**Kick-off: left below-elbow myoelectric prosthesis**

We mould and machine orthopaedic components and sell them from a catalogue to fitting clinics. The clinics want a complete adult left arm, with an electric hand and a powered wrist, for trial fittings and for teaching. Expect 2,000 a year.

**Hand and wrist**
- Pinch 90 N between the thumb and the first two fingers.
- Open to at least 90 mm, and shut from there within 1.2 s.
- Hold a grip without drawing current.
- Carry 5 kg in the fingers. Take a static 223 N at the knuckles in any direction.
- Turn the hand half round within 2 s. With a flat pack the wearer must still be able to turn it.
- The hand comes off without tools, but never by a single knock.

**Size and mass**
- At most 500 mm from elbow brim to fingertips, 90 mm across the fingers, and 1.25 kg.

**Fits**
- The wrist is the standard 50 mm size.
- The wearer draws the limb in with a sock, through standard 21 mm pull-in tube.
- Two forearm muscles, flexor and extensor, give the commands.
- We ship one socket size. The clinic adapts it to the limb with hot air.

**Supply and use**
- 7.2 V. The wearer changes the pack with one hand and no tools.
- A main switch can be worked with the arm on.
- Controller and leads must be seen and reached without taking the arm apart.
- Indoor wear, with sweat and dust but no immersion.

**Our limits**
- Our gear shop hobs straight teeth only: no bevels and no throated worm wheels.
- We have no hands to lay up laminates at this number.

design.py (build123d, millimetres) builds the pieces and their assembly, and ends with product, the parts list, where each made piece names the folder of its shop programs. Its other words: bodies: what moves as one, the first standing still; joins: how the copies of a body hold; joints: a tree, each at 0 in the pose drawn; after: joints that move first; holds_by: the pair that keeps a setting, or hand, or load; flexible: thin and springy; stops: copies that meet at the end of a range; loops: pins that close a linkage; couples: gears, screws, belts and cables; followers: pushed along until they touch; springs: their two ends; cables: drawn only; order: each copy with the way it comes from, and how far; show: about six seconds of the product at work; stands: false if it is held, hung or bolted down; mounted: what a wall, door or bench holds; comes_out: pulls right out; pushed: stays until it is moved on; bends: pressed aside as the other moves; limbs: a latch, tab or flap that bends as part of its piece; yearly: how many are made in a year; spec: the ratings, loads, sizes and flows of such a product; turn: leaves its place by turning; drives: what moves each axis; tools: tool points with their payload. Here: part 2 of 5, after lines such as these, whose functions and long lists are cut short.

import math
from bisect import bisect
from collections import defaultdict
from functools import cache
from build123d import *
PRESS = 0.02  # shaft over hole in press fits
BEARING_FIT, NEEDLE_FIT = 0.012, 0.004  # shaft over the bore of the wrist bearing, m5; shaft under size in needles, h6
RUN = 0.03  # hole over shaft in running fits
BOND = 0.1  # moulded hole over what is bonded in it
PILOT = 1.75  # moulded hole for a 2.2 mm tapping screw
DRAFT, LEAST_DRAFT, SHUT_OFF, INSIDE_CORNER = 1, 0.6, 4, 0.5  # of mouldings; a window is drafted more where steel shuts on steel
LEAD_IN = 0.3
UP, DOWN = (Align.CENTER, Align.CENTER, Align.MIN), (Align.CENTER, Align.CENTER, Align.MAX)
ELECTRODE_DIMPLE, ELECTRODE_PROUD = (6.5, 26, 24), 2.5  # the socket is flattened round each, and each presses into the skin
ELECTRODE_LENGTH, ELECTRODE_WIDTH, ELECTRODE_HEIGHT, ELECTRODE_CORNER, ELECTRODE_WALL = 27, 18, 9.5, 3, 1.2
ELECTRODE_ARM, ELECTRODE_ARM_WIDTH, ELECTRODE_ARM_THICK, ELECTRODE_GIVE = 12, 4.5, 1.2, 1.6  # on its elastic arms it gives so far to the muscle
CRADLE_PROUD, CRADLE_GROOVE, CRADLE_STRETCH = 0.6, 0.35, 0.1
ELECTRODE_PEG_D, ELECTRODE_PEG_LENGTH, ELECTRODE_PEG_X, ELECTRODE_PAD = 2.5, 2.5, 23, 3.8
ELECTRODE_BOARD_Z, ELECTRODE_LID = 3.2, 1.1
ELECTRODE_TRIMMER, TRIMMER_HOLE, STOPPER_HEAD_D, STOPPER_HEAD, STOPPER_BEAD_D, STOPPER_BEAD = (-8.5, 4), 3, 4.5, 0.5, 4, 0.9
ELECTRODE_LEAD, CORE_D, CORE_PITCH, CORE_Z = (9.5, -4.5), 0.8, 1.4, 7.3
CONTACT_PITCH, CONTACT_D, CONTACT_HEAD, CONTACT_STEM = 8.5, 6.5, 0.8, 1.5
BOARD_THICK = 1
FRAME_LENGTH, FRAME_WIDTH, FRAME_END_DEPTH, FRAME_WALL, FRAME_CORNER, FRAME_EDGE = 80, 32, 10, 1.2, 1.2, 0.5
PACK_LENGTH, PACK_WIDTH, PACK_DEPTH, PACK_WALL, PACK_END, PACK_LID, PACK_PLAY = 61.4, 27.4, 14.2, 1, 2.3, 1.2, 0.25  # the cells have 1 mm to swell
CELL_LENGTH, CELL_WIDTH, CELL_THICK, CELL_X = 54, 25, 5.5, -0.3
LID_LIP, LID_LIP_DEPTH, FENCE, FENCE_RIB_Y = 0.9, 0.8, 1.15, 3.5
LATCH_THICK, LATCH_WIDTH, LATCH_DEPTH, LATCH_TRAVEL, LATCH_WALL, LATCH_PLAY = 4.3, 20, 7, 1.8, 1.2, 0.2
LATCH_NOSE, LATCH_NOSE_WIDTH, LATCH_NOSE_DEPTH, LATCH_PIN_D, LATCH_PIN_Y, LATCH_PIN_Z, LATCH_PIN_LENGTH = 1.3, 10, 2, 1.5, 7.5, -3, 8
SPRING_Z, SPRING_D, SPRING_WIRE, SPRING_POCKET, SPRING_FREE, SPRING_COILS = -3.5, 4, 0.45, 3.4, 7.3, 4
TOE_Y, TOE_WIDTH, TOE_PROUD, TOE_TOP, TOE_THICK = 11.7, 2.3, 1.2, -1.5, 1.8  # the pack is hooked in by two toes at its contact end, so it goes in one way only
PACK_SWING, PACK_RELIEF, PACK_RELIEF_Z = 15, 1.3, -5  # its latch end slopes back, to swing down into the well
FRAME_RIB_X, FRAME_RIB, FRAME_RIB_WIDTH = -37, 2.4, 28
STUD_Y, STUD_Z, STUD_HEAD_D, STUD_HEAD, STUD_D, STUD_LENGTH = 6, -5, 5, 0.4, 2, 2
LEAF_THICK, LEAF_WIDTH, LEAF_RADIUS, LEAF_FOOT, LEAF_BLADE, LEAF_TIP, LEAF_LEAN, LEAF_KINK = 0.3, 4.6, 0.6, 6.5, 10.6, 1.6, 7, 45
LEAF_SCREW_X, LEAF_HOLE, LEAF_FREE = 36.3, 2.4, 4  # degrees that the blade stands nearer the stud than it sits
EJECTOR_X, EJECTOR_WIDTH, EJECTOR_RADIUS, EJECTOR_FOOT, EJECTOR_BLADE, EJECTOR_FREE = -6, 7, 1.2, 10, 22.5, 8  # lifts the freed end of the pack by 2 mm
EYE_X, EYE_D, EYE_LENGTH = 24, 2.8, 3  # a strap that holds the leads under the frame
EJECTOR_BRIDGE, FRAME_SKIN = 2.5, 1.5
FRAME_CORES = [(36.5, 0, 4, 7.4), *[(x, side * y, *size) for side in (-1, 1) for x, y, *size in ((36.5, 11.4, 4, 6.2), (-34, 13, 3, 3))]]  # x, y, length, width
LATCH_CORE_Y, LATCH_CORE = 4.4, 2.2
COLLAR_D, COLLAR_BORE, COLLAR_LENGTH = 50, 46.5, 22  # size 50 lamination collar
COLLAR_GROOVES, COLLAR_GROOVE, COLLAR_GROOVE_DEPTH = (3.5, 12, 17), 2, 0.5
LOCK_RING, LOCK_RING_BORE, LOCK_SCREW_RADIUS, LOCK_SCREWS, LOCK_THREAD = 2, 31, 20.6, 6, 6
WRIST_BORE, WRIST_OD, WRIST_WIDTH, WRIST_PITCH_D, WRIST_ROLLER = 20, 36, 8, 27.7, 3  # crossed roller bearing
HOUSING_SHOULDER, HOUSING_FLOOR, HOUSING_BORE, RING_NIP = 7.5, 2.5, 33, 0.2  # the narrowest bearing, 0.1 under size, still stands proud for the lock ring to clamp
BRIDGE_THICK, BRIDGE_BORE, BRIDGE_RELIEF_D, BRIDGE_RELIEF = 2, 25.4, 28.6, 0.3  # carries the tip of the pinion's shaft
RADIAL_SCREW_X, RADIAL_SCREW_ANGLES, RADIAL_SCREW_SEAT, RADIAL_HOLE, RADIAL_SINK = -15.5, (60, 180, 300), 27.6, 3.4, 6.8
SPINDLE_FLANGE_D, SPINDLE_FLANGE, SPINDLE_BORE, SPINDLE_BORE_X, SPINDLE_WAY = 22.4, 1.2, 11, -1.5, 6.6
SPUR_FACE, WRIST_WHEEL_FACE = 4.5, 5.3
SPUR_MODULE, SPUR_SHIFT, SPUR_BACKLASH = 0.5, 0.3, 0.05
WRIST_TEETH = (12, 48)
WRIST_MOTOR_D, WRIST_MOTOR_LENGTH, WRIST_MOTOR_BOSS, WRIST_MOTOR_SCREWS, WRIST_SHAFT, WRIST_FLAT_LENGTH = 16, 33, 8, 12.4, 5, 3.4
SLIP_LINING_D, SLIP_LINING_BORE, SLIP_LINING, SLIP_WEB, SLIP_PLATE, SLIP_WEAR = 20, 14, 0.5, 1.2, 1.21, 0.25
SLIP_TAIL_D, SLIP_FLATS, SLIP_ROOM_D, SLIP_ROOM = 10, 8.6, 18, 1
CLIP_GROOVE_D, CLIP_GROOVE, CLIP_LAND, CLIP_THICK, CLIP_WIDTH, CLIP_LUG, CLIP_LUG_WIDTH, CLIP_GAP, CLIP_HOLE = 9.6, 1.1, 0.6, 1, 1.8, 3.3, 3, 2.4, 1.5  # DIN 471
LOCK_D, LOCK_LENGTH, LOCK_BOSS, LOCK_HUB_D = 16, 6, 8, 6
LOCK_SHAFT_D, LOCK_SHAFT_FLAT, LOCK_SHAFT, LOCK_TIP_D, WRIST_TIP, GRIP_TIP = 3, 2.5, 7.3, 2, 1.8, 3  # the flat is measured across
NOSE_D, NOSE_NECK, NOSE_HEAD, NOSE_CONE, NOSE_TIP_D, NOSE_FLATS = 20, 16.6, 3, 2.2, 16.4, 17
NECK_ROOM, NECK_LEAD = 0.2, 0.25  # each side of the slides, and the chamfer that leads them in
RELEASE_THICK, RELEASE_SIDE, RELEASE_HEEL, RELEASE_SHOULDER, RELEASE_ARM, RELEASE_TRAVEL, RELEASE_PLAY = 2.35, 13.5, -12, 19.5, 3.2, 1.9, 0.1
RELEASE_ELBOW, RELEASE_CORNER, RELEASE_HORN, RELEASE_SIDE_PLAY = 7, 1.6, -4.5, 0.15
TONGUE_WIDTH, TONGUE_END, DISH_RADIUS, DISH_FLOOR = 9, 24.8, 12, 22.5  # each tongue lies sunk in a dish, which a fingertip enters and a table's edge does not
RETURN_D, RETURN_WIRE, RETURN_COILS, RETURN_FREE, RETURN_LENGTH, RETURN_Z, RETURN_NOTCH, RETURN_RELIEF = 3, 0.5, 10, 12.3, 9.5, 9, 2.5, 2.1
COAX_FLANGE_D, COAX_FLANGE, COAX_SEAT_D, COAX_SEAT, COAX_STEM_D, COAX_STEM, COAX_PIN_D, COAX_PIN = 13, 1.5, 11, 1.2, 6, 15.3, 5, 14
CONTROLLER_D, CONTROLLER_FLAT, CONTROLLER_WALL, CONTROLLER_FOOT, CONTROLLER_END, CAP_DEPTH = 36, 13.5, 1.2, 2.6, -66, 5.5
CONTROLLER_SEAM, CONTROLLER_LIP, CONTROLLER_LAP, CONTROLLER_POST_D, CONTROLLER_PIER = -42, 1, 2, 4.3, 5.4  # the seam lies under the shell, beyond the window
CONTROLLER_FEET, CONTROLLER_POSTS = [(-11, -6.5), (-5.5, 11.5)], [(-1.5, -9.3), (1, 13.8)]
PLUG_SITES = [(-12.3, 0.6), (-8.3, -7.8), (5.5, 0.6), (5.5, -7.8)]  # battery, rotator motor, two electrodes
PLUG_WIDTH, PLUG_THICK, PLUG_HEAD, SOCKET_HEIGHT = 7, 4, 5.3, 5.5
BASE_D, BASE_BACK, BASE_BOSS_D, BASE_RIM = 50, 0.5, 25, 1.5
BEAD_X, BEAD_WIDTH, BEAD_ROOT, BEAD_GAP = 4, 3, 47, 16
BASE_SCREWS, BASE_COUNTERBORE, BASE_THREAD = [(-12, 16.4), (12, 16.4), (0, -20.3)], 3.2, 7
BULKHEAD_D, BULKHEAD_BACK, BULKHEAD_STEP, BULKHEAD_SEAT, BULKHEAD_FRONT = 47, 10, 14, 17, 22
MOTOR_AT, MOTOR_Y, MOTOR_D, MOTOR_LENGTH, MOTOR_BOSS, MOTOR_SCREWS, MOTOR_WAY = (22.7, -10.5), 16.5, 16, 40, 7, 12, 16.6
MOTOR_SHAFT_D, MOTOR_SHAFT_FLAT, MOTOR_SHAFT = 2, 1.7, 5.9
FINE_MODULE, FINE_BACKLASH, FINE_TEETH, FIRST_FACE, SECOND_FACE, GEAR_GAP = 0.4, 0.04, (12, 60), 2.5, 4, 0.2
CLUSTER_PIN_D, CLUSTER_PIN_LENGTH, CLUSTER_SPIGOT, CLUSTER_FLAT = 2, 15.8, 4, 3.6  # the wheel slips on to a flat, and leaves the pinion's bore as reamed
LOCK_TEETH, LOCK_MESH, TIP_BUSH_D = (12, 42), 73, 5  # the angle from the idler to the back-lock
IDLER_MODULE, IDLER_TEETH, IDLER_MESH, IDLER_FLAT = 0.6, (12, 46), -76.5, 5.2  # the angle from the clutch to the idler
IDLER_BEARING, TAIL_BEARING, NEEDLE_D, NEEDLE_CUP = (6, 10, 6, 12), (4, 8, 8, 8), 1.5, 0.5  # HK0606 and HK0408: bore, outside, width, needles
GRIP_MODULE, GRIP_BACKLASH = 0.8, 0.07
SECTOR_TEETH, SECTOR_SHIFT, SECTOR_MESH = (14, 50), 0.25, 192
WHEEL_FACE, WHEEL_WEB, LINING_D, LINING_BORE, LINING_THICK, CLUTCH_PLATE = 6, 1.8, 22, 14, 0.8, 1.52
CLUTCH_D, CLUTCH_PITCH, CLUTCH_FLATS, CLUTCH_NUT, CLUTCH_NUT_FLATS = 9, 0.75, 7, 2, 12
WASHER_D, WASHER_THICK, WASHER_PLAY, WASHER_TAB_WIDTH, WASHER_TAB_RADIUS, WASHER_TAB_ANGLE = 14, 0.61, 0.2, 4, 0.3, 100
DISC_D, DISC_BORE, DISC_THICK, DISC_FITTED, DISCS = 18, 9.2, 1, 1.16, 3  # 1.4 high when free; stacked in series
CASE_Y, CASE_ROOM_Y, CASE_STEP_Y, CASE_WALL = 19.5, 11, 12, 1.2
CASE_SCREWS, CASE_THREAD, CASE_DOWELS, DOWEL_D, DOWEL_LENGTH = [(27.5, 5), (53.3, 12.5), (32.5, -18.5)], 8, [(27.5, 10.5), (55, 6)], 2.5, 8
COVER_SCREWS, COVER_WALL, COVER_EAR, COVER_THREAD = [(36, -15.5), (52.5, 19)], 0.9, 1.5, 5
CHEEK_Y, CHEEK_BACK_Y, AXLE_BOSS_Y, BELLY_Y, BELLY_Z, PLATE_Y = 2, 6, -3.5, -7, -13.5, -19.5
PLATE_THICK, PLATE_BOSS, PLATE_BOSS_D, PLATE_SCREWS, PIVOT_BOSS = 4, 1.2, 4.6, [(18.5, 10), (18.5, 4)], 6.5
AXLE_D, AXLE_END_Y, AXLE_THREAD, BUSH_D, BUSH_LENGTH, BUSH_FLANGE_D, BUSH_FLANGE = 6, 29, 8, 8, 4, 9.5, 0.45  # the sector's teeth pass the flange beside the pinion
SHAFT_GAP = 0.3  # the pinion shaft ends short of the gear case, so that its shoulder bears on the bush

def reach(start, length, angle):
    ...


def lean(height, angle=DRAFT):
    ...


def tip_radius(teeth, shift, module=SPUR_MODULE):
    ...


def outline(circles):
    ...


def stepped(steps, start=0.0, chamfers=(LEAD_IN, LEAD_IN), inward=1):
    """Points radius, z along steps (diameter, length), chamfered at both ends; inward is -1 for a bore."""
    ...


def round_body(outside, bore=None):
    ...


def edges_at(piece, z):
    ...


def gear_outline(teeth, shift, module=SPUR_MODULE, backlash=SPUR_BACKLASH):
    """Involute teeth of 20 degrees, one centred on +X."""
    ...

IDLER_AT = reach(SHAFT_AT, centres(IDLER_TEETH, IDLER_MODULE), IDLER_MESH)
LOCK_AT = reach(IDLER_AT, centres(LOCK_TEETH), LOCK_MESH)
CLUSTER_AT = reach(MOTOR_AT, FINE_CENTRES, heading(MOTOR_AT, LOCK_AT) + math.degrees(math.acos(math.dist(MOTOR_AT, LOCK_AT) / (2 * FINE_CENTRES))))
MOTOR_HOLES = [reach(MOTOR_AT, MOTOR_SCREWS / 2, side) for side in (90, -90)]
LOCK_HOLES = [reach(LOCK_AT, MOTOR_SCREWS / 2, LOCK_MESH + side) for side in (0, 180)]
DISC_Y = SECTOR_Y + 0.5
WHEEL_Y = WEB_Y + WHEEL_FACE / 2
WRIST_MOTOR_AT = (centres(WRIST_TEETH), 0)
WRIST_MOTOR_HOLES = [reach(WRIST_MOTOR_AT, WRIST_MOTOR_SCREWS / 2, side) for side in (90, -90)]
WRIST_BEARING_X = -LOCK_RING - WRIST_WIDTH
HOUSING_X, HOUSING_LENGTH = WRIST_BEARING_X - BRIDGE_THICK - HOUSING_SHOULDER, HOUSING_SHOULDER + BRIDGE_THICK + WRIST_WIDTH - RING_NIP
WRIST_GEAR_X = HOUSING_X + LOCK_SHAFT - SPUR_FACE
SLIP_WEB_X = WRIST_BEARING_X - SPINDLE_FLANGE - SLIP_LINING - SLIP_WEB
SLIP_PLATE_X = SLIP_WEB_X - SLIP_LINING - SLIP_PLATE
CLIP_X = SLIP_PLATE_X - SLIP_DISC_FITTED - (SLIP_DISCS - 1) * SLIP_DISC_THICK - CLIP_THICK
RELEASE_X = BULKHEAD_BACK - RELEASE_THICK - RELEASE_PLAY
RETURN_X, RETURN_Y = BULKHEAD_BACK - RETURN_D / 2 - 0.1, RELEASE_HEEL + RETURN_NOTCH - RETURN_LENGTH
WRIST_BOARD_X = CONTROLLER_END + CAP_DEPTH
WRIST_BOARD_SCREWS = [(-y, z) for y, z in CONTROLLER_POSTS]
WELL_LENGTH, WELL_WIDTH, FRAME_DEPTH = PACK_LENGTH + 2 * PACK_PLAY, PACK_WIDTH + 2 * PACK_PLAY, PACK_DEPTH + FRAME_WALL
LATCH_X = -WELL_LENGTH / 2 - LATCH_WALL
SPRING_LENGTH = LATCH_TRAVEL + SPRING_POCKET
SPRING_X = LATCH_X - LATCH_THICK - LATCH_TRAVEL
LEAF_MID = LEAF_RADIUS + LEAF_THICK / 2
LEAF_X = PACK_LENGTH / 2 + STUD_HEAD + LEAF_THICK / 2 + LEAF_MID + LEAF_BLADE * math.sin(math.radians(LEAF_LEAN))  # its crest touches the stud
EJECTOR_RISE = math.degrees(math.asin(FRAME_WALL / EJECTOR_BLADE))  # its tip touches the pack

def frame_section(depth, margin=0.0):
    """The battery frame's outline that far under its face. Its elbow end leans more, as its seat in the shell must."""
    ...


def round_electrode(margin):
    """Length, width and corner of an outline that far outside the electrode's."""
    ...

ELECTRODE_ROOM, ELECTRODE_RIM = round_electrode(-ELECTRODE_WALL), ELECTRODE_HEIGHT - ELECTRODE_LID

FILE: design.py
CORE_YS = [ELECTRODE_LEAD[1] + k * CORE_PITCH for k in (-1, 0, 1)]
CONTACT_XS = (-CONTACT_PITCH, 0, CONTACT_PITCH)
CONTACT_PROFILE = stepped([(CONTACT_D, CONTACT_HEAD), (CONTACT_STEM, ELECTRODE_BOARD_Z + BOARD_THICK + 0.6)], -CONTACT_HEAD, (0.4, 0.2))


def electrode_room():
    with BuildPart() as room:
        with BuildSketch(Plane.XY.offset(ELECTRODE_RIM)):
            RectangleRounded(*ELECTRODE_ROOM)
        extrude(amount=ELECTRODE_WALL - ELECTRODE_RIM, taper=DRAFT)
        fillet(edges_at(room, ELECTRODE_WALL), INSIDE_CORNER)
    return room.part


def make_electrode_case():
    room = electrode_room()
    with BuildPart() as case:
        with BuildSketch():
            RectangleRounded(ELECTRODE_LENGTH, ELECTRODE_WIDTH, ELECTRODE_CORNER)
        extrude(amount=ELECTRODE_RIM)
        fillet(case.edges().group_by(Axis.Z)[0], 0.8)
        with BuildSketch(Plane.XY.offset(ELECTRODE_PROUD - BOND / 2)):  # groove for the cradle
            RectangleRounded(*round_electrode(1))
            RectangleRounded(*round_electrode(-CRADLE_GROOVE), mode=Mode.SUBTRACT)
        extrude(amount=ELECTRODE_ARM_THICK + BOND, mode=Mode.SUBTRACT)
        add(room, mode=Mode.SUBTRACT)
        with BuildSketch(Plane.XY.offset(ELECTRODE_WALL)):  # bosses under the board
            with Locations(*[(x, 0) for x in CONTACT_XS]):
                Circle(2)
        extrude(amount=ELECTRODE_BOARD_Z - ELECTRODE_WALL)
        with Locations(*[(x, 0) for x in CONTACT_XS]):
            Hole((CONTACT_STEM + BOND) / 2)
        with BuildSketch(Plane.YZ.offset(ELECTRODE_LENGTH / 2)):  # the lead is potted with epoxy in a notch under the lid
            with Locations((ELECTRODE_LEAD[1], CORE_Z - CORE_D / 2 - BOND / 2)):
                RectangleRounded(2 * CORE_PITCH + CORE_D + BOND, ELECTRODE_HEIGHT - CORE_Z, CORE_D / 2, align=(Align.CENTER, Align.MIN))
        extrude(amount=-2 * ELECTRODE_WALL, mode=Mode.SUBTRACT)
    return case.part


def make_electrode_cradle():
    """An elastic band round the case, with an arm and a peg at each end; its skin side lies on z = 0."""
    with BuildPart() as cradle:
        with BuildSketch():
            RectangleRounded(*round_electrode(CRADLE_PROUD))
            Rectangle(ELECTRODE_LENGTH + 2 * ELECTRODE_ARM, ELECTRODE_ARM_WIDTH)
            RectangleRounded(*round_electrode(-CRADLE_GROOVE - CRADLE_STRETCH), mode=Mode.SUBTRACT)
        extrude(amount=ELECTRODE_ARM_THICK)
        with BuildSketch(Plane.XY.offset(ELECTRODE_ARM_THICK)):
            with GridLocations(2 * ELECTRODE_PEG_X, 0, 2, 1):
                Circle(ELECTRODE_PEG_D / 2)
        extrude(amount=ELECTRODE_PEG_LENGTH)
    return cradle.part


def make_electrode_lid():
    with BuildPart() as lid:
        with BuildSketch():
            RectangleRounded(ELECTRODE_LENGTH, ELECTRODE_WIDTH, ELECTRODE_CORNER)
        extrude(amount=ELECTRODE_LID)
        chamfer(lid.edges().group_by(Axis.Z)[-1], LEAD_IN)
        with BuildSketch():  # locating lips along both sides
            with GridLocations(0, ELECTRODE_ROOM[1] - ELECTRODE_LID - 2 * BOND, 1, 2):
                Rectangle(ELECTRODE_ROOM[0] - 3.2, ELECTRODE_LID)
        extrude(amount=-1)
        with Locations(ELECTRODE_TRIMMER):  # the gain is set through here, and a stopper shuts it
            Hole(TRIMMER_HOLE / 2)
    return lid.part


ELECTRODE_BOARD = (ELECTRODE_ROOM[0] - 0.6, ELECTRODE_ROOM[1] - 0.6, ELECTRODE_ROOM[2])


def make_electrode_board():
    with BuildPart() as board:
        with BuildSketch():
            RectangleRounded(*ELECTRODE_BOARD)
            with Locations(*[(x, 0) for x in CONTACT_XS]):
                Circle(CONTACT_STEM / 2 + 0.1, mode=Mode.SUBTRACT)
        extrude(amount=BOARD_THICK)
    return board.part


def make_electrode_contact():
    with BuildPart() as contact:
        revolve(round_body(CONTACT_PROFILE), Axis.Z)
    return contact.part


# ---- Battery: its face lies on z = 0

PACK_ROOM, PACK_ROOM_AT = (PACK_LENGTH - PACK_WALL - PACK_END, PACK_WIDTH - 2 * PACK_WALL), ((PACK_END - PACK_WALL) / 2, 0)
STUD_PROFILE = stepped([(STUD_HEAD_D, STUD_HEAD), (STUD_D, STUD_LENGTH)], -STUD_HEAD, (0.2, 0.2))


def frame_windows():
    """Rooms of the contacts and pockets for the pack's toes, open to the frame's underside and into the well."""
    rooms = [(STUD_Y, STUD_HEAD_D + 0.6, LEAF_X, -FRAME_WALL), (TOE_Y, TOE_WIDTH + 2 * PACK_PLAY, WELL_LENGTH / 2 + TOE_PROUD + 0.1, TOE_TOP + 0.2)]
    with BuildPart() as windows:
        for y, width, back, top in rooms:
            for depth in (0, top + FRAME_DEPTH + 1):
                front, rear = WELL_LENGTH / 2 - 0.1 - lean(depth, SHUT_OFF), back + lean(depth, LEAST_DRAFT)
                with BuildSketch(Plane.XY.offset(top - depth)):
                    with Locations(((front + rear) / 2, y)):
                        Rectangle(rear - front, width + 2 * lean(depth, LEAST_DRAFT))
            loft(ruled=True)
        mirror(about=Plane.XZ)
    return windows.part


STRAPS = [(EYE_X, EYE_LENGTH, EYE_D, EYE_D), (EJECTOR_X + EJECTOR_BRIDGE / 2, EJECTOR_BRIDGE, EJECTOR_WIDTH + 2 * BOND, LEAF_THICK + BOND)]  # x, length, and the width and height of the way through


def strap_ways():
    """A window in the well's floor over each strap."""
    with BuildPart() as ways:
        for x, length, width, height in STRAPS:
            with BuildSketch(Plane.XY.offset(-FRAME_DEPTH - height)):
                with Locations((x, 0)):
                    Rectangle(length + 0.4, width)
            extrude(amount=height + FRAME_WALL + 1, taper=-SHUT_OFF)
    return ways.part


def frame_well():
    with BuildPart() as well:
        with BuildSketch():
            RectangleRounded(WELL_LENGTH, WELL_WIDTH, 0.8)
        extrude(amount=-PACK_DEPTH, taper=LEAST_DRAFT)
        fillet(edges_at(well, -PACK_DEPTH), INSIDE_CORNER)
        with BuildSketch():  # pocket of the latch, and the gate for its nose
            with Locations(((LATCH_X + SPRING_X) / 2, 0)):
                Rectangle(LATCH_X - SPRING_X + 2 * lean(-SPRING_Z, LEAST_DRAFT), LATCH_WIDTH + 0.5)
        extrude(amount=-LATCH_DEPTH - INSIDE_CORNER, taper=LEAST_DRAFT)
        fillet(edges_at(well, -LATCH_DEPTH - INSIDE_CORNER), INSIDE_CORNER)
        with Locations((LATCH_X, 0)):
            Box(2 * LATCH_WALL + 1, LATCH_NOSE_WIDTH + 0.4, LATCH_NOSE_DEPTH + 0.2, align=DOWN)
    return well.part


def latch_pin_holes():
    with BuildPart() as holes:
        with BuildSketch(Plane.YZ.offset(-FRAME_LENGTH / 2)):
            with Locations((-LATCH_PIN_Y, LATCH_PIN_Z), (LATCH_PIN_Y, LATCH_PIN_Z)):
                Circle((LATCH_PIN_D + BOND) / 2)
        extrude(amount=(FRAME_LENGTH - PACK_LENGTH) / 2)
    return holes.part


def make_battery_frame():
    rooms = [frame_well(), frame_windows(), strap_ways(), latch_pin_holes()]
    waist = lean(FRAME_END_DEPTH, LEAST_DRAFT)
    with BuildPart() as frame:
        loft([frame_section(0, -FRAME_EDGE), frame_section(FRAME_EDGE), frame_section(FRAME_END_DEPTH)], ruled=True)
        with BuildSketch(Plane.XY.offset(-FRAME_END_DEPTH)):  # the well, the seat of the contacts' feet, and a rib behind the latch
            Rectangle(WELL_LENGTH + 2 * FRAME_WALL, FRAME_WIDTH - 2 * waist)
            Rectangle(FRAME_LENGTH / 2 - waist, 2 * STUD_Y + LEAF_WIDTH + 3 * FRAME_WALL, align=(Align.MIN, Align.CENTER))
            with Locations((FRAME_RIB_X, 0)):
                Rectangle(FRAME_RIB, FRAME_RIB_WIDTH)
        extrude(amount=FRAME_END_DEPTH - FRAME_DEPTH, taper=DRAFT)
        fillet(edges_at(frame, -FRAME_DEPTH).filter_by(lambda edge: edge.length > WELL_LENGTH), 2)
        for x, length, width, height in STRAPS:  # for the leads, and for the ejector's heel
            with BuildSketch(Plane.XY.offset(-FRAME_DEPTH)):
                with Locations((x, 0)):
                    Rectangle(length, width + 3 * FRAME_WALL)
            extrude(amount=-height - FRAME_WALL, taper=DRAFT)
        with Locations((EJECTOR_X, 0, -FRAME_DEPTH)):  # a way for the ejector's blade
            Box(FRAME_LENGTH / 2 + EJECTOR_X, EJECTOR_WIDTH + 1, FRAME_WALL + INSIDE_CORNER, align=(Align.MAX, Align.CENTER, Align.MIN), mode=Mode.SUBTRACT)
        add(rooms, mode=Mode.SUBTRACT)
        with BuildSketch(Plane.XY.offset(-FRAME_SKIN)):  # both ends are cored out
            for x, y, length, width in FRAME_CORES:
                with Locations((x, y)):
                    RectangleRounded(length, width, 0.8)
        extrude(amount=-FRAME_DEPTH, taper=-LEAST_DRAFT, mode=Mode.SUBTRACT)
        with Locations(*[(LEAF_SCREW_X, y, -FRAME_DEPTH) for y in (-STUD_Y, STUD_Y)]):
            Cylinder(PILOT / 2, 7.5, align=UP, mode=Mode.SUBTRACT)
    return frame.part


def latch_notch():
    """Room for the latch's nose at the elbow end of the pack."""
    with BuildPart() as notch:
        with Locations((-PACK_LENGTH / 2, 0)):
            Box(2 * LATCH_NOSE, LATCH_NOSE_WIDTH + 0.6, 2 * LATCH_NOSE_DEPTH + 0.2)
    return notch.part


def pack_room():
    """Inside the case; its elbow end is thicker, to take the latch."""
    with BuildPart() as room:
        with BuildSketch(Plane.XY.offset(-PACK_LID)):
            with Locations(PACK_ROOM_AT):
                RectangleRounded(*PACK_ROOM, 0.8)
        extrude(amount=PACK_LID + PACK_WALL - PACK_DEPTH, taper=LEAST_DRAFT)
        fillet(edges_at(room, PACK_WALL - PACK_DEPTH), INSIDE_CORNER)
    return room.part


def make_battery_case():
    notch, room, fence_x = latch_notch(), pack_room(), CELL_X + CELL_LENGTH / 2 + 0.1
    with BuildPart() as case:
        with BuildSketch(Plane.XY.offset(-PACK_LID)):
            RectangleRounded(PACK_LENGTH, PACK_WIDTH, 0.8)
        extrude(amount=PACK_LID - PACK_DEPTH, taper=LEAST_DRAFT)
        chamfer(edges_at(case, -PACK_DEPTH), 0.5)
        add([room, notch], mode=Mode.SUBTRACT)
        with BuildSketch(Plane.XY.offset(PACK_WALL - PACK_DEPTH)):  # a fence keeps the cells off the studs
            with Locations((fence_x, 0)):
                Rectangle(FENCE, 2 * STUD_Y + 4, align=(Align.MIN, Align.CENTER))
                with GridLocations(0, 2 * FENCE_RIB_Y, 1, 2):
                    Rectangle((PACK_LENGTH - PACK_WALL) / 2 - fence_x, FENCE, align=(Align.MIN, Align.CENTER))
        extrude(amount=2 * CELL_THICK - 0.5, taper=LEAST_DRAFT)
        with BuildSketch(Plane.XZ):  # the latch end slopes back
            Polygon((-PACK_LENGTH / 2, PACK_RELIEF_Z), (-PACK_LENGTH / 2, -PACK_DEPTH), (PACK_RELIEF - PACK_LENGTH / 2, -PACK_DEPTH), align=None)
        extrude(amount=PACK_WIDTH / 2, both=True, mode=Mode.SUBTRACT)
        with Locations(*[(PACK_LENGTH / 2 + TOE_PROUD, y, TOE_TOP) for y in (-TOE_Y, TOE_Y)]):
            Box(TOE_PROUD + PACK_WALL / 2, TOE_WIDTH, TOE_THICK, align=(Align.MAX, Align.CENTER, Align.MAX))
        chamfer(case.edges().group_by(Axis.X)[-1].filter_by(Axis.Y), LEAD_IN)
        with BuildSketch(Plane.YZ.offset(PACK_LENGTH / 2)):
            with Locations((-STUD_Y, STUD_Z), (STUD_Y, STUD_Z)):
                Circle((STUD_D + BOND) / 2)
        extrude(amount=-1.5 * PACK_WALL, mode=Mode.SUBTRACT)
    return case.part


def make_battery_lid():
    notch = latch_notch()
    with BuildPart() as lid:
        with BuildSketch():
            RectangleRounded(PACK_LENGTH, PACK_WIDTH, 0.8)
        extrude(amount=-PACK_LID)
        chamfer(lid.edges().group_by(Axis.Z)[-1], 0.5)  # clears the frame as the pack swings
        with BuildSketch(Plane.XY.offset(-PACK_LID)):  # the lip locates it, and is the shear joint of its ultrasonic weld
            with Locations(PACK_ROOM_AT):
                RectangleRounded(*PACK_ROOM, 0.8)
                RectangleRounded(*[size - 2 * LID_LIP for size in PACK_ROOM], INSIDE_CORNER, mode=Mode.SUBTRACT)
            with Locations((PACK_LENGTH / 2 - PACK_WALL - LID_LIP, 0)):  # a pad for the gate
                Circle(LID_LIP - 0.1)
        extrude(amount=-LID_LIP_DEPTH)
        chamfer(lid.faces().sort_by(Axis.Z)[0].outer_wire().edges(), LEAD_IN)
        add(notch, mode=Mode.SUBTRACT)
        with BuildSketch():  # dimple for the thumbnail
            with Locations((PACK_LENGTH / 2 - 6.5, -4)):
                SlotOverall(3.6, 1.8)
        extrude(amount=-0.5, mode=Mode.SUBTRACT)
    return lid.part


def latch_bores():
    """For the two pins that the latch slides on, and for its spring."""
    with BuildPart() as bores:
        with Locations(Plane.YZ.offset(-LATCH_THICK)):
            with Locations((-LATCH_PIN_Y, LATCH_PIN_Z), (LATCH_PIN_Y, LATCH_PIN_Z)):
                Cylinder((LATCH_PIN_D + LATCH_PLAY) / 2, LATCH_THICK + 0.2, align=UP)
            with Locations((0, SPRING_Z)):
                Cylinder(SPRING_D / 2 + 0.15, SPRING_POCKET, align=UP)
    return bores.part


def make_battery_latch():
    nose, bores = LATCH_WALL + LATCH_NOSE, latch_bores()
    with BuildPart() as latch:
        with BuildSketch(Plane.XY.offset(-LATCH_NOSE_DEPTH)) as waist:
            Rectangle(LATCH_THICK, LATCH_WIDTH, align=(Align.MAX, Align.CENTER))
        extrude(amount=LATCH_NOSE_DEPTH)
        extrude(waist.sketch, LATCH_NOSE_DEPTH - LATCH_DEPTH, taper=DRAFT)
        with Locations((-LATCH_THICK / 2, 0)):
            Box(1, LATCH_WIDTH - 3, 0.6, align=DOWN, mode=Mode.SUBTRACT)  # nail groove
        with BuildSketch(Plane.XY.offset(-LATCH_NOSE_DEPTH)):  # cored out beside the spring
            with Locations(*[(-LATCH_THICK / 2, y) for y in (-LATCH_CORE_Y, LATCH_CORE_Y)]):
                RectangleRounded(LATCH_CORE, LATCH_CORE, INSIDE_CORNER)
        extrude(amount=-LATCH_DEPTH, taper=-DRAFT, mode=Mode.SUBTRACT)
        with BuildSketch(Plane.XZ):  # the pack pushes the nose aside by its slope
            Polygon((0, 0), (0, -LATCH_NOSE_DEPTH), (nose, -LATCH_NOSE_DEPTH), (nose, 0.4 - LATCH_NOSE_DEPTH), (LATCH_WALL, 0), align=None)
        extrude(amount=LATCH_NOSE_WIDTH / 2, both=True)
        add(bores, mode=Mode.SUBTRACT)
    return latch.part


def make_latch_spring():
    with BuildPart() as spring:
        Cylinder(SPRING_D / 2, SPRING_LENGTH, align=UP)
        Hole(SPRING_D / 2 - SPRING_WIRE)
    return spring.part


def make_battery_stud():
    with BuildPart() as stud:
        revolve(round_body(STUD_PROFILE), Axis.Z)
    return stud.part


def make_battery_contact():
    """A leaf with its foot on z = 0 and its blade rising at -X."""
    rise = 90 - LEAF_LEAN
    with BuildPart() as leaf:
        with BuildSketch(Plane.XZ):
            with BuildLine():
                foot = Line((LEAF_FOOT, LEAF_THICK / 2), (0, LEAF_THICK / 2))
                heel = JernArc(foot @ 1, (-1, 0), LEAF_MID, -rise)
                blade = PolarLine(heel @ 1, LEAF_BLADE, 180 - rise)
                kink = JernArc(blade @ 1, blade % 1, LEAF_MID, -LEAF_KINK)
                PolarLine(kink @ 1, LEAF_TIP, 180 - rise - LEAF_KINK)
            trace(line_width=LEAF_THICK)
        extrude(amount=LEAF_WIDTH / 2, both=True)
        with Locations((LEAF_SCREW_X - LEAF_X, 0)):
            Hole(LEAF_HOLE / 2, 1)
    return leaf.part


def make_battery_ejector():
    """A leaf with its foot on z = 0 and its blade running to -X, under the latch's nose."""
    with BuildPart() as ejector:
        with BuildSketch(Plane.XZ):
            with BuildLine():
                foot = Line((EJECTOR_FOOT, LEAF_THICK / 2), (0, LEAF_THICK / 2))
                heel = JernArc(foot @ 1, (-1, 0), EJECTOR_RADIUS + LEAF_THICK / 2, -EJECTOR_RISE)
                PolarLine(heel @ 1, EJECTOR_BLADE, 180 - EJECTOR_RISE)
            trace(line_width=LEAF_THICK)
        extrude(amount=EJECTOR_WIDTH / 2, both=True)
    return ejector.part


# ---- Wrist rotator: Z along the arm, X toward the little finger

COLLAR_PROFILE = stepped([(COLLAR_D, COLLAR_LENGTH - RING_NIP)])  # it ends level with the housing: the lock ring's rim is drawn down on to both
COLLAR_INSIDE = stepped([(COLLAR_BORE, COLLAR_LENGTH - RING_NIP)], 0, (LEAD_IN, 0.5), -1)
HOUSING_PROFILE = stepped([(COLLAR_BORE - 0.06, HOUSING_LENGTH)], 0, (0.6, LEAD_IN))
HOUSING_INSIDE = stepped([(COAX_SEAT_D + 0.05, HOUSING_FLOOR - SLIP_ROOM), (SLIP_ROOM_D, SLIP_ROOM), (HOUSING_BORE, HOUSING_SHOULDER - HOUSING_FLOOR),
                          (WRIST_OD, HOUSING_LENGTH - HOUSING_SHOULDER)], inward=-1)
LOCK_RING_PROFILE = stepped([(COLLAR_D, LOCK_RING)])
LOCK_RING_INSIDE = stepped([(LOCK_RING_BORE, LOCK_RING)], 0, (LEAD_IN, 0), -1)
LOCK_SCREW_HOLES = [reach((0, 0), LOCK_SCREW_RADIUS, 30 + k * 360 / LOCK_SCREWS) for k in range(LOCK_SCREWS)]
BRIDGE_PROFILE = stepped([(WRIST_OD - RUN, BRIDGE_THICK)], 0, (0.2, 0.1))
BRIDGE_INSIDE = stepped([(BRIDGE_BORE, BRIDGE_THICK - BRIDGE_RELIEF), (BRIDGE_RELIEF_D, BRIDGE_RELIEF)], 0, (0.1, 0), -1)
NECK_START, NECK_END = RELEASE_X - NECK_ROOM, RELEASE_X + RELEASE_THICK + NECK_ROOM
TAIL_END, JOURNAL_END, SEAT_END, NOSE_END = CLIP_X - CLIP_LAND, SLIP_PLATE_X + SLIP_PLATE + SLIP_WEAR, -LOCK_RING - 0.4, BULKHEAD_BACK + NOSE_HEAD
NOSE_R = (NOSE_D - RUN) / 2
SPINDLE_PROFILE = stepped([(SLIP_TAIL_D, CLIP_LAND), (CLIP_GROOVE_D, CLIP_GROOVE), (SLIP_TAIL_D, JOURNAL_END - CLIP_X - CLIP_GROOVE),
                           (SLIP_LINING_BORE - 2 * RUN, WRIST_BEARING_X - SPINDLE_FLANGE - JOURNAL_END), (SPINDLE_FLANGE_D, SPINDLE_FLANGE),
                           (WRIST_BORE + BEARING_FIT, SEAT_END - WRIST_BEARING_X), (2 * NOSE_R, NECK_START - SEAT_END), (NOSE_NECK, NECK_END - NECK_START)], TAIL_END, (0.15, 0))
SPINDLE_PROFILE += [(NOSE_R - NECK_LEAD, NECK_END), (NOSE_R, NECK_END + NECK_LEAD), (NOSE_R, NOSE_END - NOSE_CONE), (NOSE_TIP_D / 2, NOSE_END)]
SPINDLE_INSIDE = (stepped([(SPINDLE_WAY, SPINDLE_BORE_X - 0.3 * (SPINDLE_BORE - SPINDLE_WAY) - TAIL_END)], TAIL_END, (LEAD_IN, 0), -1)  # a drill's cone joins the two bores
                  + stepped([(SPINDLE_BORE, NOSE_END - SPINDLE_BORE_X)], SPINDLE_BORE_X, (0, 0.6), -1))
SLIP_RECESS = SLIP_WEB_X - WRIST_GEAR_X
WRIST_WHEEL_INSIDE = stepped([(SLIP_LINING_D + 0.3, SLIP_RECESS), (SLIP_LINING_BORE, SLIP_WEB), (SLIP_LINING_D + 0.3, WRIST_WHEEL_FACE - SLIP_RECESS - SLIP_WEB)], 0, (0, 0))
PINION_WAY = HOUSING_SHOULDER + 0.2

def radial(z, radius, angle):
    """A plane on a round piece's side, its Z pointing out."""
    return Plane((*reach((0, 0), radius, angle), z), x_dir=(0, 0, 1), z_dir=(*reach((0, 0), 1, angle), 0))


def make_wrist_collar():
    with BuildPart() as collar:
        revolve(round_body(COLLAR_PROFILE, COLLAR_INSIDE), Axis.Z)
        with BuildSketch(Plane.XZ):  # grooves that key the bond
            with Locations(*[(COLLAR_D / 2, z) for z in COLLAR_GROOVES]):
                Rectangle(2 * COLLAR_GROOVE_DEPTH, COLLAR_GROOVE)
        revolve(axis=Axis.Z, mode=Mode.SUBTRACT)
        with Locations(*[radial(RADIAL_SCREW_X + LOCK_RING + COLLAR_LENGTH, COLLAR_D / 2, angle) for angle in RADIAL_SCREW_ANGLES]):
            Hole(3.2 / 2, 4)
    return collar.part


def make_rotator_housing():
    with BuildPart() as housing:
        revolve(round_body(HOUSING_PROFILE, HOUSING_INSIDE), Axis.Z)
        with Locations(WRIST_MOTOR_AT):
            Cylinder(LOCK_BOSS / 2, PINION_WAY, align=UP, mode=Mode.SUBTRACT)
        with Locations(*[(*hole, HOUSING_SHOULDER) for hole in WRIST_MOTOR_HOLES]):
            CounterBoreHole(1.8 / 2, 3.4 / 2, HOUSING_SHOULDER - HOUSING_FLOOR, HOUSING_LENGTH)
        with Locations(*CONTROLLER_FEET):
            Hole(2 / 2, HOUSING_FLOOR)  # M2
        with Locations(*[(*hole, HOUSING_LENGTH) for hole in LOCK_SCREW_HOLES]):
            Hole(2 / 2, LOCK_THREAD)  # M2
        with Locations(*[radial(RADIAL_SCREW_X - HOUSING_X, COLLAR_BORE / 2, angle) for angle in RADIAL_SCREW_ANGLES]):
            Hole(3 / 2, 8)  # M3
    return housing.part


def make_lock_ring():
    with BuildPart() as ring:
        revolve(round_body(LOCK_RING_PROFILE, LOCK_RING_INSIDE), Axis.Z)
        with Locations(*[(*hole, LOCK_RING) for hole in LOCK_SCREW_HOLES]):
            CounterSinkHole(2.2 / 2, 4.5 / 2, LOCK_RING, 90)
    return ring.part


def make_pinion_bridge():
    """A ring under the wrist bearing, clamped with its outer ring."""
    with BuildPart() as bridge:
        revolve(round_body(BRIDGE_PROFILE, BRIDGE_INSIDE), Axis.Z)
        with Locations(WRIST_MOTOR_AT):
            Hole((LOCK_TIP_D + RUN) / 2)
    return bridge.part


def make_wrist_spindle():
    """Its nose carries the hand: the cone pushes the release slides aside, the groove takes them, and the flats drive. Its tail carries the slip clutch."""
    with BuildPart() as spindle:
        revolve(round_body(SPINDLE_PROFILE, SPINDLE_INSIDE), Axis.Z)
        for flats, start, end in ((NOSE_FLATS, NECK_END, NOSE_END), (SLIP_FLATS, TAIL_END, JOURNAL_END)):
            with Locations((0, 0, start)):
                with GridLocations(0, flats + NOSE_D, 1, 2):
                    Box(NOSE_D, NOSE_D, end - start, align=UP, mode=Mode.SUBTRACT)
    return spindle.part


def make_wrist_wheel():
    """It runs loose on the spindle between two linings, which its rim keeps from the grease."""
    with BuildPart() as wheel:
        extrude(gear_outline(WRIST_TEETH[1], -SPUR_SHIFT), WRIST_WHEEL_FACE)
        revolve(round_body(WRIST_WHEEL_INSIDE), Axis.Z, mode=Mode.SUBTRACT)
    return wheel.part


def keyed_hole(d, flats, play=RUN):
    """For a shaft with two flats, which face along Y."""
    with BuildSketch() as hole:
        Circle(d / 2 + 0.1)
        Rectangle(2 * d, flats + play, mode=Mode.INTERSECT)
    return hole.sketch


def make_wrist_clutch_plate():
    with BuildPart() as plate:
        Cylinder(SLIP_LINING_D / 2, SLIP_PLATE, align=UP)
        extrude(keyed_hole(SLIP_TAIL_D, SLIP_FLATS), SLIP_PLATE, mode=Mode.SUBTRACT)
    return plate.part


def flatted(d, across):
    """A round with one flat, which faces +X."""
    with BuildSketch() as section:
        Circle(d / 2)
        with Locations((across, 0)):
            Rectangle(d, d, mode=Mode.SUBTRACT)
    return section.sketch


def make_wrist_pinion():
    """The grip has the same pinion on the shaft of its back-lock."""
    with BuildPart() as pinion:
        extrude(gear_outline(WRIST_TEETH[0], SPUR_SHIFT), SPUR_FACE)
        extrude(flatted(LOCK_SHAFT_D, LOCK_SHAFT_FLAT), SPUR_FACE, mode=Mode.SUBTRACT)
    return pinion.part


def controller_outline(inset):
    with BuildSketch() as sketch:
        Circle(CONTROLLER_D / 2 - inset)
        with Locations((0, inset - CONTROLLER_FLAT)):
            Rectangle(CONTROLLER_D, CONTROLLER_D, align=(Align.CENTER, Align.MAX), mode=Mode.SUBTRACT)
    return sketch.sketch


CAP_LENGTH, CONTROLLER_LENGTH = CONTROLLER_SEAM - CONTROLLER_END, HOUSING_X - WRIST_BOARD_X
SEAM_SWELL, SEAM_Z = lean(CAP_LENGTH, LEAST_DRAFT), CONTROLLER_SEAM - WRIST_BOARD_X


def controller_piers(width):
    """From each post out to the wall."""
    with BuildSketch() as piers:
        for x, y in CONTROLLER_POSTS:
            with Locations((x, y + math.copysign(CONTROLLER_PIER, y))):
                SlotCenterToCenter(2 * CONTROLLER_PIER - 1, width, rotation=90)
    return piers.sketch


def controller_rooms():
    """Inside the case, with the ways for the coaxial plug and the rotator's motor."""
    lip = SEAM_Z - CONTROLLER_LAP
    with BuildPart() as rooms:
        with BuildSketch(Plane.XY.offset(lip)):
            add(controller_outline(CONTROLLER_WALL + BOND + CONTROLLER_LIP - SEAM_SWELL))
            add(controller_piers(CONTROLLER_PIER), mode=Mode.SUBTRACT)
        extrude(amount=CONTROLLER_LENGTH - CONTROLLER_FOOT - lip, taper=LEAST_DRAFT)
        with BuildSketch(Plane.XY.offset(CONTROLLER_LENGTH)):
            Circle(COAX_FLANGE_D / 2 + 0.3)
        extrude(amount=lip - CONTROLLER_LENGTH, taper=-LEAST_DRAFT)
        with BuildSketch(Plane.XY.offset(CONTROLLER_LENGTH)):
            with Locations((WRIST_MOTOR_AT[0] + WRIST_MOTOR_D / 2 - 1, 0)):
                SlotCenterToCenter(WRIST_MOTOR_D, WRIST_MOTOR_D + 1)
        extrude(amount=lip - CONTROLLER_LENGTH, taper=-3 * DRAFT)
    return rooms.part


def make_controller_case():
    """A horseshoe round the rotator's motor, open toward the elbow; two posts reach into the cap and carry the board."""
    rooms, seam, foot = controller_rooms(), Pos(0, 0, SEAM_Z), Pos(0, 0, CONTROLLER_LENGTH)
    with BuildPart() as case:
        extrude(seam * controller_outline(-SEAM_SWELL), CONTROLLER_LENGTH - SEAM_Z, taper=LEAST_DRAFT)
        extrude(seam * controller_outline(CONTROLLER_WALL + BOND - SEAM_SWELL), -CONTROLLER_LAP)
        chamfer(case.edges().group_by(Axis.Z)[0], LEAD_IN)
        add(rooms, mode=Mode.SUBTRACT)
        with BuildSketch(Plane.XY.offset(SEAM_Z - CONTROLLER_LAP)):
            with Locations(*CONTROLLER_POSTS):
                Circle(CONTROLLER_POST_D / 2)
        extrude(amount=BOARD_THICK + CONTROLLER_LAP - SEAM_Z, taper=LEAST_DRAFT)
        extrude(foot * controller_piers(CONTROLLER_PIER - 2 * CONTROLLER_WALL), SEAM_Z + CONTROLLER_WALL - CONTROLLER_LENGTH, taper=LEAST_DRAFT, mode=Mode.SUBTRACT)  # cored from outside
        with Locations(*CONTROLLER_POSTS):
            Cylinder(PILOT / 2, 9, align=UP, mode=Mode.SUBTRACT)
        with Locations(*[(*hole, CONTROLLER_LENGTH) for hole in CONTROLLER_FEET]):
            Hole(2.3 / 2, CONTROLLER_FOOT)
    return case.part


def cap_room():
    with BuildPart() as room:
        extrude(Pos(0, 0, CAP_LENGTH) * controller_outline(CONTROLLER_WALL - SEAM_SWELL), CONTROLLER_WALL - CAP_LENGTH, taper=LEAST_DRAFT)
        fillet(edges_at(room, CONTROLLER_WALL), INSIDE_CORNER)
        with BuildSketch(Plane.YZ):  # a gap in its side for the motor
            with Locations((0, CAP_DEPTH - 1)):
                Trapezoid(WRIST_MOTOR_D + 3.5, CAP_LENGTH - CAP_DEPTH + 1, 90 + SHUT_OFF, align=(Align.CENTER, Align.MIN))
        extrude(amount=CONTROLLER_D)
    return room.part


def make_controller_cap():
    room = cap_room()
    with BuildPart() as cap:
        extrude(Pos(0, 0, CAP_LENGTH) * controller_outline(-SEAM_SWELL), -CAP_LENGTH, taper=LEAST_DRAFT)
        chamfer(edges_at(cap, 0), 0.4)
        add(room, mode=Mode.SUBTRACT)
        with BuildSketch(Plane.XY.offset(CONTROLLER_WALL)):
            with Locations(*CONTROLLER_POSTS):
                Circle(CONTROLLER_POST_D / 2)
        extrude(amount=CAP_DEPTH - CONTROLLER_WALL, taper=LEAST_DRAFT)
        with Locations(*CONTROLLER_POSTS):
            Hole(2.3 / 2)
        with Locations(*PLUG_SITES):
            Box(PLUG_THICK + 0.8, PLUG_WIDTH + 1.5, CONTROLLER_WALL + INSIDE_CORNER, align=UP, mode=Mode.SUBTRACT)
    return cap.part


def make_wrist_board():
    """Its top faces the elbow."""
    with BuildPart() as board:
        extrude(controller_outline(CONTROLLER_WALL + 0.2), BOARD_THICK)
        with Locations(*WRIST_BOARD_SCREWS):
            Hole(2.4 / 2)
    return board.part


# ---- Hand base and quick-disconnect: Z along the arm, X toward the little finger

BASE_PROFILE = stepped([(BASE_BOSS_D, LOCK_RING + BASE_BACK), (BASE_D, BEAD_X - BASE_BACK), (BEAD_ROOT, BEAD_WIDTH), (BASE_D, BULKHEAD_BACK + BASE_RIM - BEAD_X - BEAD_WIDTH)], -LOCK_RING)
BASE_INSIDE = stepped([(NOSE_D + 0.02, LOCK_RING + BULKHEAD_BACK), (BULKHEAD_D + 0.06, BASE_RIM)], -LOCK_RING, (0.6, LEAD_IN), -1)
RELEASE_TURNS, RETURN_FLOOR = (0, 180), RETURN_X - RETURN_D / 2 - 0.1


def release_outline():
    """A hook: the tongue at +X, an arm past the nose, and a catch behind it. The second slide lies in the same plane, turned half round."""
    inside, tongue, r = RELEASE_SIDE - RELEASE_ARM, TONGUE_WIDTH / 2, RELEASE_CORNER
    elbow, hollow, foot = (RELEASE_SHOULDER - RELEASE_ELBOW, RELEASE_SIDE - RELEASE_ELBOW), RELEASE_ELBOW - RELEASE_ARM, 2 * RELEASE_SIDE_PLAY - inside
    with BuildSketch() as section:
        add(outline([(RELEASE_HEEL + r, RELEASE_SIDE - r, r), (*elbow, RELEASE_ELBOW), (RELEASE_SHOULDER, tongue, 0), (TONGUE_END - r, tongue - r, r), (TONGUE_END - r, r - tongue, r),
                     (RELEASE_SHOULDER - RELEASE_ARM + r, r - tongue, r), (*elbow, -hollow), (RELEASE_TRAVEL, 0, -inside), (RELEASE_HORN, foot + r / 2, r / 2),
                     (RELEASE_HEEL + hollow, foot + hollow, hollow)]))
        with Locations((RELEASE_HEEL, RETURN_Z)):  # seat of its spring
            Rectangle(2 * RETURN_NOTCH, RETURN_D + 0.3, mode=Mode.SUBTRACT)
    return section.sketch


def release_room():
    """The room that one slide moves in; its ends are the slide's stops."""
    heel, side, tongue, r = RELEASE_HEEL - RELEASE_TRAVEL, RELEASE_SIDE + RELEASE_SIDE_PLAY, TONGUE_WIDTH / 2 + RELEASE_SIDE_PLAY, RELEASE_CORNER
    return outline([(heel + r, side - r, r), (RELEASE_SHOULDER - RELEASE_ELBOW, side - RELEASE_ELBOW, RELEASE_ELBOW), (RELEASE_SHOULDER, tongue, 0),
                    (BASE_D / 2 + 2 * r, tongue, 0), (BASE_D / 2 + 2 * r, -tongue, 0), (heel, -tongue, 0)])


def return_seat():
    """A channel for the spring of a slide; a slot across its end leaves the spring a flat wall."""
    with BuildSketch() as seat:
        with Locations((RETURN_Y, RETURN_Z)):
            RectangleRounded(RETURN_LENGTH + 1, RETURN_D + 0.3, RETURN_RELIEF / 2, align=(Align.MIN, Align.CENTER))
            with Locations((RETURN_RELIEF / 2, 0)):
                SlotCenterToCenter(RETURN_D, RETURN_RELIEF, rotation=90)
    return seat.sketch


def dishes():
    with BuildSketch() as both:
        with PolarLocations(DISH_FLOOR + DISH_RADIUS, 2):
            Circle(DISH_RADIUS)
    return both.sketch


def make_hand_base():
    with BuildPart() as base:
        revolve(round_body(BASE_PROFILE, BASE_INSIDE), Axis.Z)
        for turn in RELEASE_TURNS:
            extrude(Pos(0, 0, RELEASE_X) * Rot(0, 0, turn) * release_room(), BULKHEAD_BACK, mode=Mode.SUBTRACT)
            extrude(Pos(0, 0, RETURN_FLOOR) * Rot(0, 0, turn) * return_seat(), BULKHEAD_BACK - RETURN_FLOOR, mode=Mode.SUBTRACT)
        extrude(Pos(0, 0, BEAD_X) * dishes(), BULKHEAD_BACK, mode=Mode.SUBTRACT)
        with Locations(*[Plane((*hole, BASE_BACK), z_dir=(0, 0, -1)) for hole in BASE_SCREWS]):
            CounterBoreHole(3.4 / 2, 6 / 2, BASE_COUNTERBORE, BULKHEAD_BACK)
    return base.part


def make_release_slide():
    """Its catch stands in the spindle's groove until the tongue is pressed."""
    with BuildPart() as slide:
        extrude(release_outline(), RELEASE_THICK)
    return slide.part


def make_release_spring():
    return make_ring(RETURN_D, RETURN_D - 2 * RETURN_WIRE, RETURN_LENGTH)


# ---- Grip gears: Z toward the thumb side

MOTOR_PINION_FACE, CLUSTER_FACE = FIRST_FACE + 0.3, SECOND_FACE + GEAR_GAP
CLUSTER_PROFILE = stepped([(CLUSTER_SPIGOT - RUN, FIRST_FACE)], CLUSTER_FACE, (0, 0.2))
TIP_BUSH_PROFILE = stepped([(TIP_BUSH_D + PRESS, GRIP_TIP)], 0, (0, LEAD_IN))
TIP_BUSH_INSIDE = stepped([(LOCK_TIP_D + RUN, GRIP_TIP)], 0, (0.15, 0.15), -1)
IDLER_Y, IDLER_WHEEL_Y = CASE_ROOM_Y + TAIL_BEARING[2], CHEEK_BACK_Y + 0.1 + SPUR_FACE
IDLER_SEAT, IDLER_JOURNAL = IDLER_Y - CASE_ROOM_Y + 0.1, IDLER_Y - IDLER_WHEEL_Y + SPUR_FACE
IDLER_START, IDLER_END = IDLER_Y - WHEEL_Y - 0.2, IDLER_Y - WHEEL_Y + WHEEL_FACE + 0.1
IDLER_PROFILE = stepped([(TAIL_BEARING[0] - NEEDLE_FIT, IDLER_SEAT), (IDLER_BEARING[0] - RUN, IDLER_JOURNAL - IDLER_SEAT), (IDLER_BEARING[0] - NEEDLE_FIT, IDLER_START - IDLER_JOURNAL)], 0, (0.4, 0))


def fine_gear(k):
    """0: a pinion, 1: a wheel of the first two stages."""
    return gear_outline(FINE_TEETH[k], (1 - 2 * k) * SPUR_SHIFT, FINE_MODULE, FINE_BACKLASH)


def make_motor_pinion():
    with BuildPart() as pinion:
        extrude(fine_gear(0), MOTOR_PINION_FACE)
        extrude(flatted(MOTOR_SHAFT_D, MOTOR_SHAFT_FLAT), MOTOR_PINION_FACE, mode=Mode.SUBTRACT)
    return pinion.part


def make_cluster_wheel():
    with BuildPart() as wheel:
        extrude(fine_gear(1), FIRST_FACE)
        extrude(flatted(CLUSTER_SPIGOT, CLUSTER_FLAT), FIRST_FACE, mode=Mode.SUBTRACT)
    return wheel.part


def make_cluster_pinion():
    with BuildPart() as pinion:
        extrude(fine_gear(0), CLUSTER_FACE)
        revolve(round_body(CLUSTER_PROFILE), Axis.Z)
        with Locations((CLUSTER_FLAT - RUN, 0, CLUSTER_FACE)):
            Box(CLUSTER_SPIGOT, CLUSTER_SPIGOT, FIRST_FACE, align=UP, mode=Mode.SUBTRACT)
        Hole((CLUSTER_PIN_D + RUN) / 2)
    return pinion.part


def make_spur_wheel():
    with BuildPart() as wheel:
        extrude(fine_gear(1), SECOND_FACE)
        extrude(flatted(LOCK_SHAFT_D, LOCK_SHAFT_FLAT), SECOND_FACE, mode=Mode.SUBTRACT)
    return wheel.part


def make_tip_bush():
    with BuildPart() as bush:
        revolve(round_body(TIP_BUSH_PROFILE, TIP_BUSH_INSIDE), Axis.Z)
    return bush.part


def make_idler_wheel():
    with BuildPart() as wheel:
        extrude(gear_outline(LOCK_TEETH[1], -SPUR_SHIFT), SPUR_FACE)
        extrude(flatted(IDLER_BEARING[0], IDLER_FLAT), SPUR_FACE, mode=Mode.SUBTRACT)
    return wheel.part


def make_idler_shaft():
    """Both journals run straight on needles."""
    with BuildPart() as shaft:
        revolve(round_body(IDLER_PROFILE), Axis.Z)
        extrude(Pos(0, 0, IDLER_START) * gear_outline(IDLER_TEETH[0], SPUR_SHIFT, IDLER_MODULE), IDLER_END - IDLER_START)
        with Locations((IDLER_FLAT - RUN, 0, 0)):
            Box(IDLER_BEARING[0], IDLER_BEARING[0], IDLER_JOURNAL, align=UP, mode=Mode.SUBTRACT)
    return shaft.part


# ---- Slip clutch: Z toward the thumb side, from the far face of its wheel

WHEEL_RECESS, WHEEL_RECESS_D = (WHEEL_FACE - WHEEL_WEB) / 2, LINING_D + 0.4
WHEEL_INSIDE = stepped([(WHEEL_RECESS_D, WHEEL_RECESS), (CLUTCH_D + RUN, WHEEL_WEB), (WHEEL_RECESS_D, WHEEL_RECESS)], 0, (0, 0))
SHAFT_END, SHAFT_SHOULDER = WHEEL_Y - CHEEK_BACK_Y + SHAFT_GAP, WHEEL_Y - CHEEK_Y + BUSH_FLANGE + 0.05
PINION_START, PINION_END = WHEEL_Y - DISC_Y, WHEEL_Y - PLATE_Y - BUSH_FLANGE - 0.05
THREAD_END, FLATS_END = WHEEL_RECESS - LINING_THICK - CLUTCH_PLATE, PINION_START - (DISCS - 0.5) * DISC_FITTED  # both plates lie on plain flats
WASHER_TAB = WASHER_TAB_RADIUS * math.tan(math.radians(180 - WASHER_TAB_ANGLE))  # its tip touches the nut
SHAFT_PROFILE = stepped([(AXLE_D - RUN, SHAFT_SHOULDER - SHAFT_END), (CLUTCH_D, PINION_END - SHAFT_SHOULDER), (AXLE_D - RUN, PLATE_THICK + 0.3)], SHAFT_END)


def make_clutch_wheel():
    """It runs loose on the shaft between two linings, which its rim keeps from the grease."""
    with BuildPart() as wheel:
        extrude(gear_outline(IDLER_TEETH[1], -SPUR_SHIFT, IDLER_MODULE), WHEEL_FACE)
        revolve(round_body(WHEEL_INSIDE), Axis.Z, mode=Mode.SUBTRACT)
    return wheel.part


def make_clutch_plate():
    with BuildPart() as plate:
        Cylinder(LINING_D / 2, CLUTCH_PLATE, align=UP)
        extrude(keyed_hole(CLUTCH_D, CLUTCH_FLATS), CLUTCH_PLATE, mode=Mode.SUBTRACT)
    return plate.part


def make_tab_washer():
    """Keyed to the shaft with more play than the plates have, it carries none of their torque; its tabs are bent against the nut once that is set."""
    with BuildPart() as washer:
        with BuildSketch():
            Circle(WASHER_D / 2)
            Rectangle(WASHER_D, CLUTCH_NUT_FLATS, mode=Mode.INTERSECT)
            add(keyed_hole(CLUTCH_D, CLUTCH_FLATS, WASHER_PLAY), mode=Mode.SUBTRACT)
        extrude(amount=WASHER_THICK)
        with BuildSketch(Plane.YZ):
            with BuildLine():
                bend = JernArc((CLUTCH_NUT_FLATS / 2, WASHER_THICK / 2), (1, 0), WASHER_TAB_RADIUS + WASHER_THICK / 2, WASHER_TAB_ANGLE)
                PolarLine(bend @ 1, WASHER_TAB, WASHER_TAB_ANGLE)
            trace(line_width=WASHER_THICK)
            mirror(about=Plane.YZ)
        extrude(amount=WASHER_TAB_WIDTH / 2, both=True)
    return washer.part


def make_pinion_shaft():
    """Its flats drive both clutch plates and hold the tab washer, so that no slip reaches the nut or the springs."""
    with BuildPart() as shaft:
        revolve(round_body(SHAFT_PROFILE), Axis.Z)
        extrude(Pos(0, 0, PINION_START) * gear_outline(SECTOR_TEETH[0], SECTOR_SHIFT, GRIP_MODULE, GRIP_BACKLASH), PINION_END - PINION_START)
        with Locations((0, 0, SHAFT_END)):
            with GridLocations(0, CLUTCH_FLATS + CLUTCH_D, 1, 2):
                Box(CLUTCH_D, CLUTCH_D, FLATS_END - SHAFT_END, align=UP, mode=Mode.SUBTRACT)
    return shaft.part


# ---- Gear case and cover: X along the arm, Y up, Z toward the thumb side, from their joint

FINE_ROOM = tip_radius(FINE_TEETH[1], -SPUR_SHIFT, FINE_MODULE) + 0.3
PINION_ROOM = tip_radius(FINE_TEETH[0], SPUR_SHIFT, FINE_MODULE) + 0.5
IDLER_ROOM = tip_radius(LOCK_TEETH[1], -SPUR_SHIFT) + 0.35
CASE_BACK, CASE_BOSS = BULKHEAD_SEAT + 0.1, 2.8
CASE_TOP = [(*MOTOR_AT, MOTOR_WAY / 2 + CASE_WALL), (*CLUSTER_AT, FINE_ROOM + COVER_WALL), (*COVER_SCREWS[1], CASE_BOSS), (*LOCK_AT, FINE_ROOM + COVER_WALL), (*CASE_SCREWS[2], CASE_BOSS)]
CASE_FOOT = [*CASE_TOP[:4], (*IDLER_AT, IDLER_ROOM + CASE_WALL), CASE_TOP[4]]
CASE_ROOM, CASE_GATE = [(*IDLER_AT, IDLER_ROOM), (*LOCK_HOLES[0], 3.4)], [(*MOTOR_AT, 3.4), (*IDLER_AT, 3.4)]


def make_gear_case():
    """It carries motor, cluster and back-lock, and shuts the idler wheel in against the cheek."""
    depth, room = CASE_Y - CHEEK_BACK_Y, CASE_Y - CASE_ROOM_Y
    with BuildPart() as case:
        extrude(outline(CASE_TOP), depth)
        extrude(Pos(0, 0, CASE_Y - CASE_STEP_Y) * outline(CASE_FOOT), CASE_STEP_Y - CHEEK_BACK_Y)
        with Locations((CASE_BACK, 0)):
            Box(20, 60, 2 * depth, align=(Align.MAX, Align.CENTER, Align.CENTER), mode=Mode.SUBTRACT)
        for circles in (CASE_ROOM, CASE_GATE):
            extrude(Pos(0, 0, room) * outline(circles), depth, mode=Mode.SUBTRACT)
        with Locations((*MOTOR_AT, depth)):
            CounterBoreHole(MOTOR_BOSS / 2, MOTOR_WAY / 2, MOTOR_Y - CHEEK_BACK_Y, depth)
        with Locations(Plane((*LOCK_AT, 0), z_dir=(0, 0, -1))):
            CounterBoreHole(LOCK_BOSS / 2, LOCK_D / 2 + 0.15, LOCK_LENGTH, depth)
        with Locations(*[Plane((*hole, 0), z_dir=(0, 0, -1)) for hole in MOTOR_HOLES], *[(*hole, room) for hole in LOCK_HOLES]):
            CounterSinkHole(2.2 / 2, 4.5 / 2, CASE_Y - MOTOR_Y, 90)
        with Locations((*IDLER_AT, room)):
            CounterSinkHole((TAIL_BEARING[1] - PRESS) / 2, TAIL_BEARING[1] / 2 + LEAD_IN, depth, 90)
        with Locations(CLUSTER_AT):
            Hole((CLUSTER_PIN_D + PRESS) / 2)
        with Locations(*[(*hole, depth) for hole in CASE_DOWELS]):
            Hole((DOWEL_D + PRESS) / 2, DOWEL_LENGTH / 2 + 1.5)
        with Locations(*[(*hole, depth) for hole in CASE_SCREWS]):
            Hole(2.5 / 2, CASE_THREAD)  # M2.5
        with Locations(*[Plane((*hole, 0), z_dir=(0, 0, -1)) for hole in COVER_SCREWS]):
            Hole(2 / 2, COVER_THREAD)  # M2
    return case.part
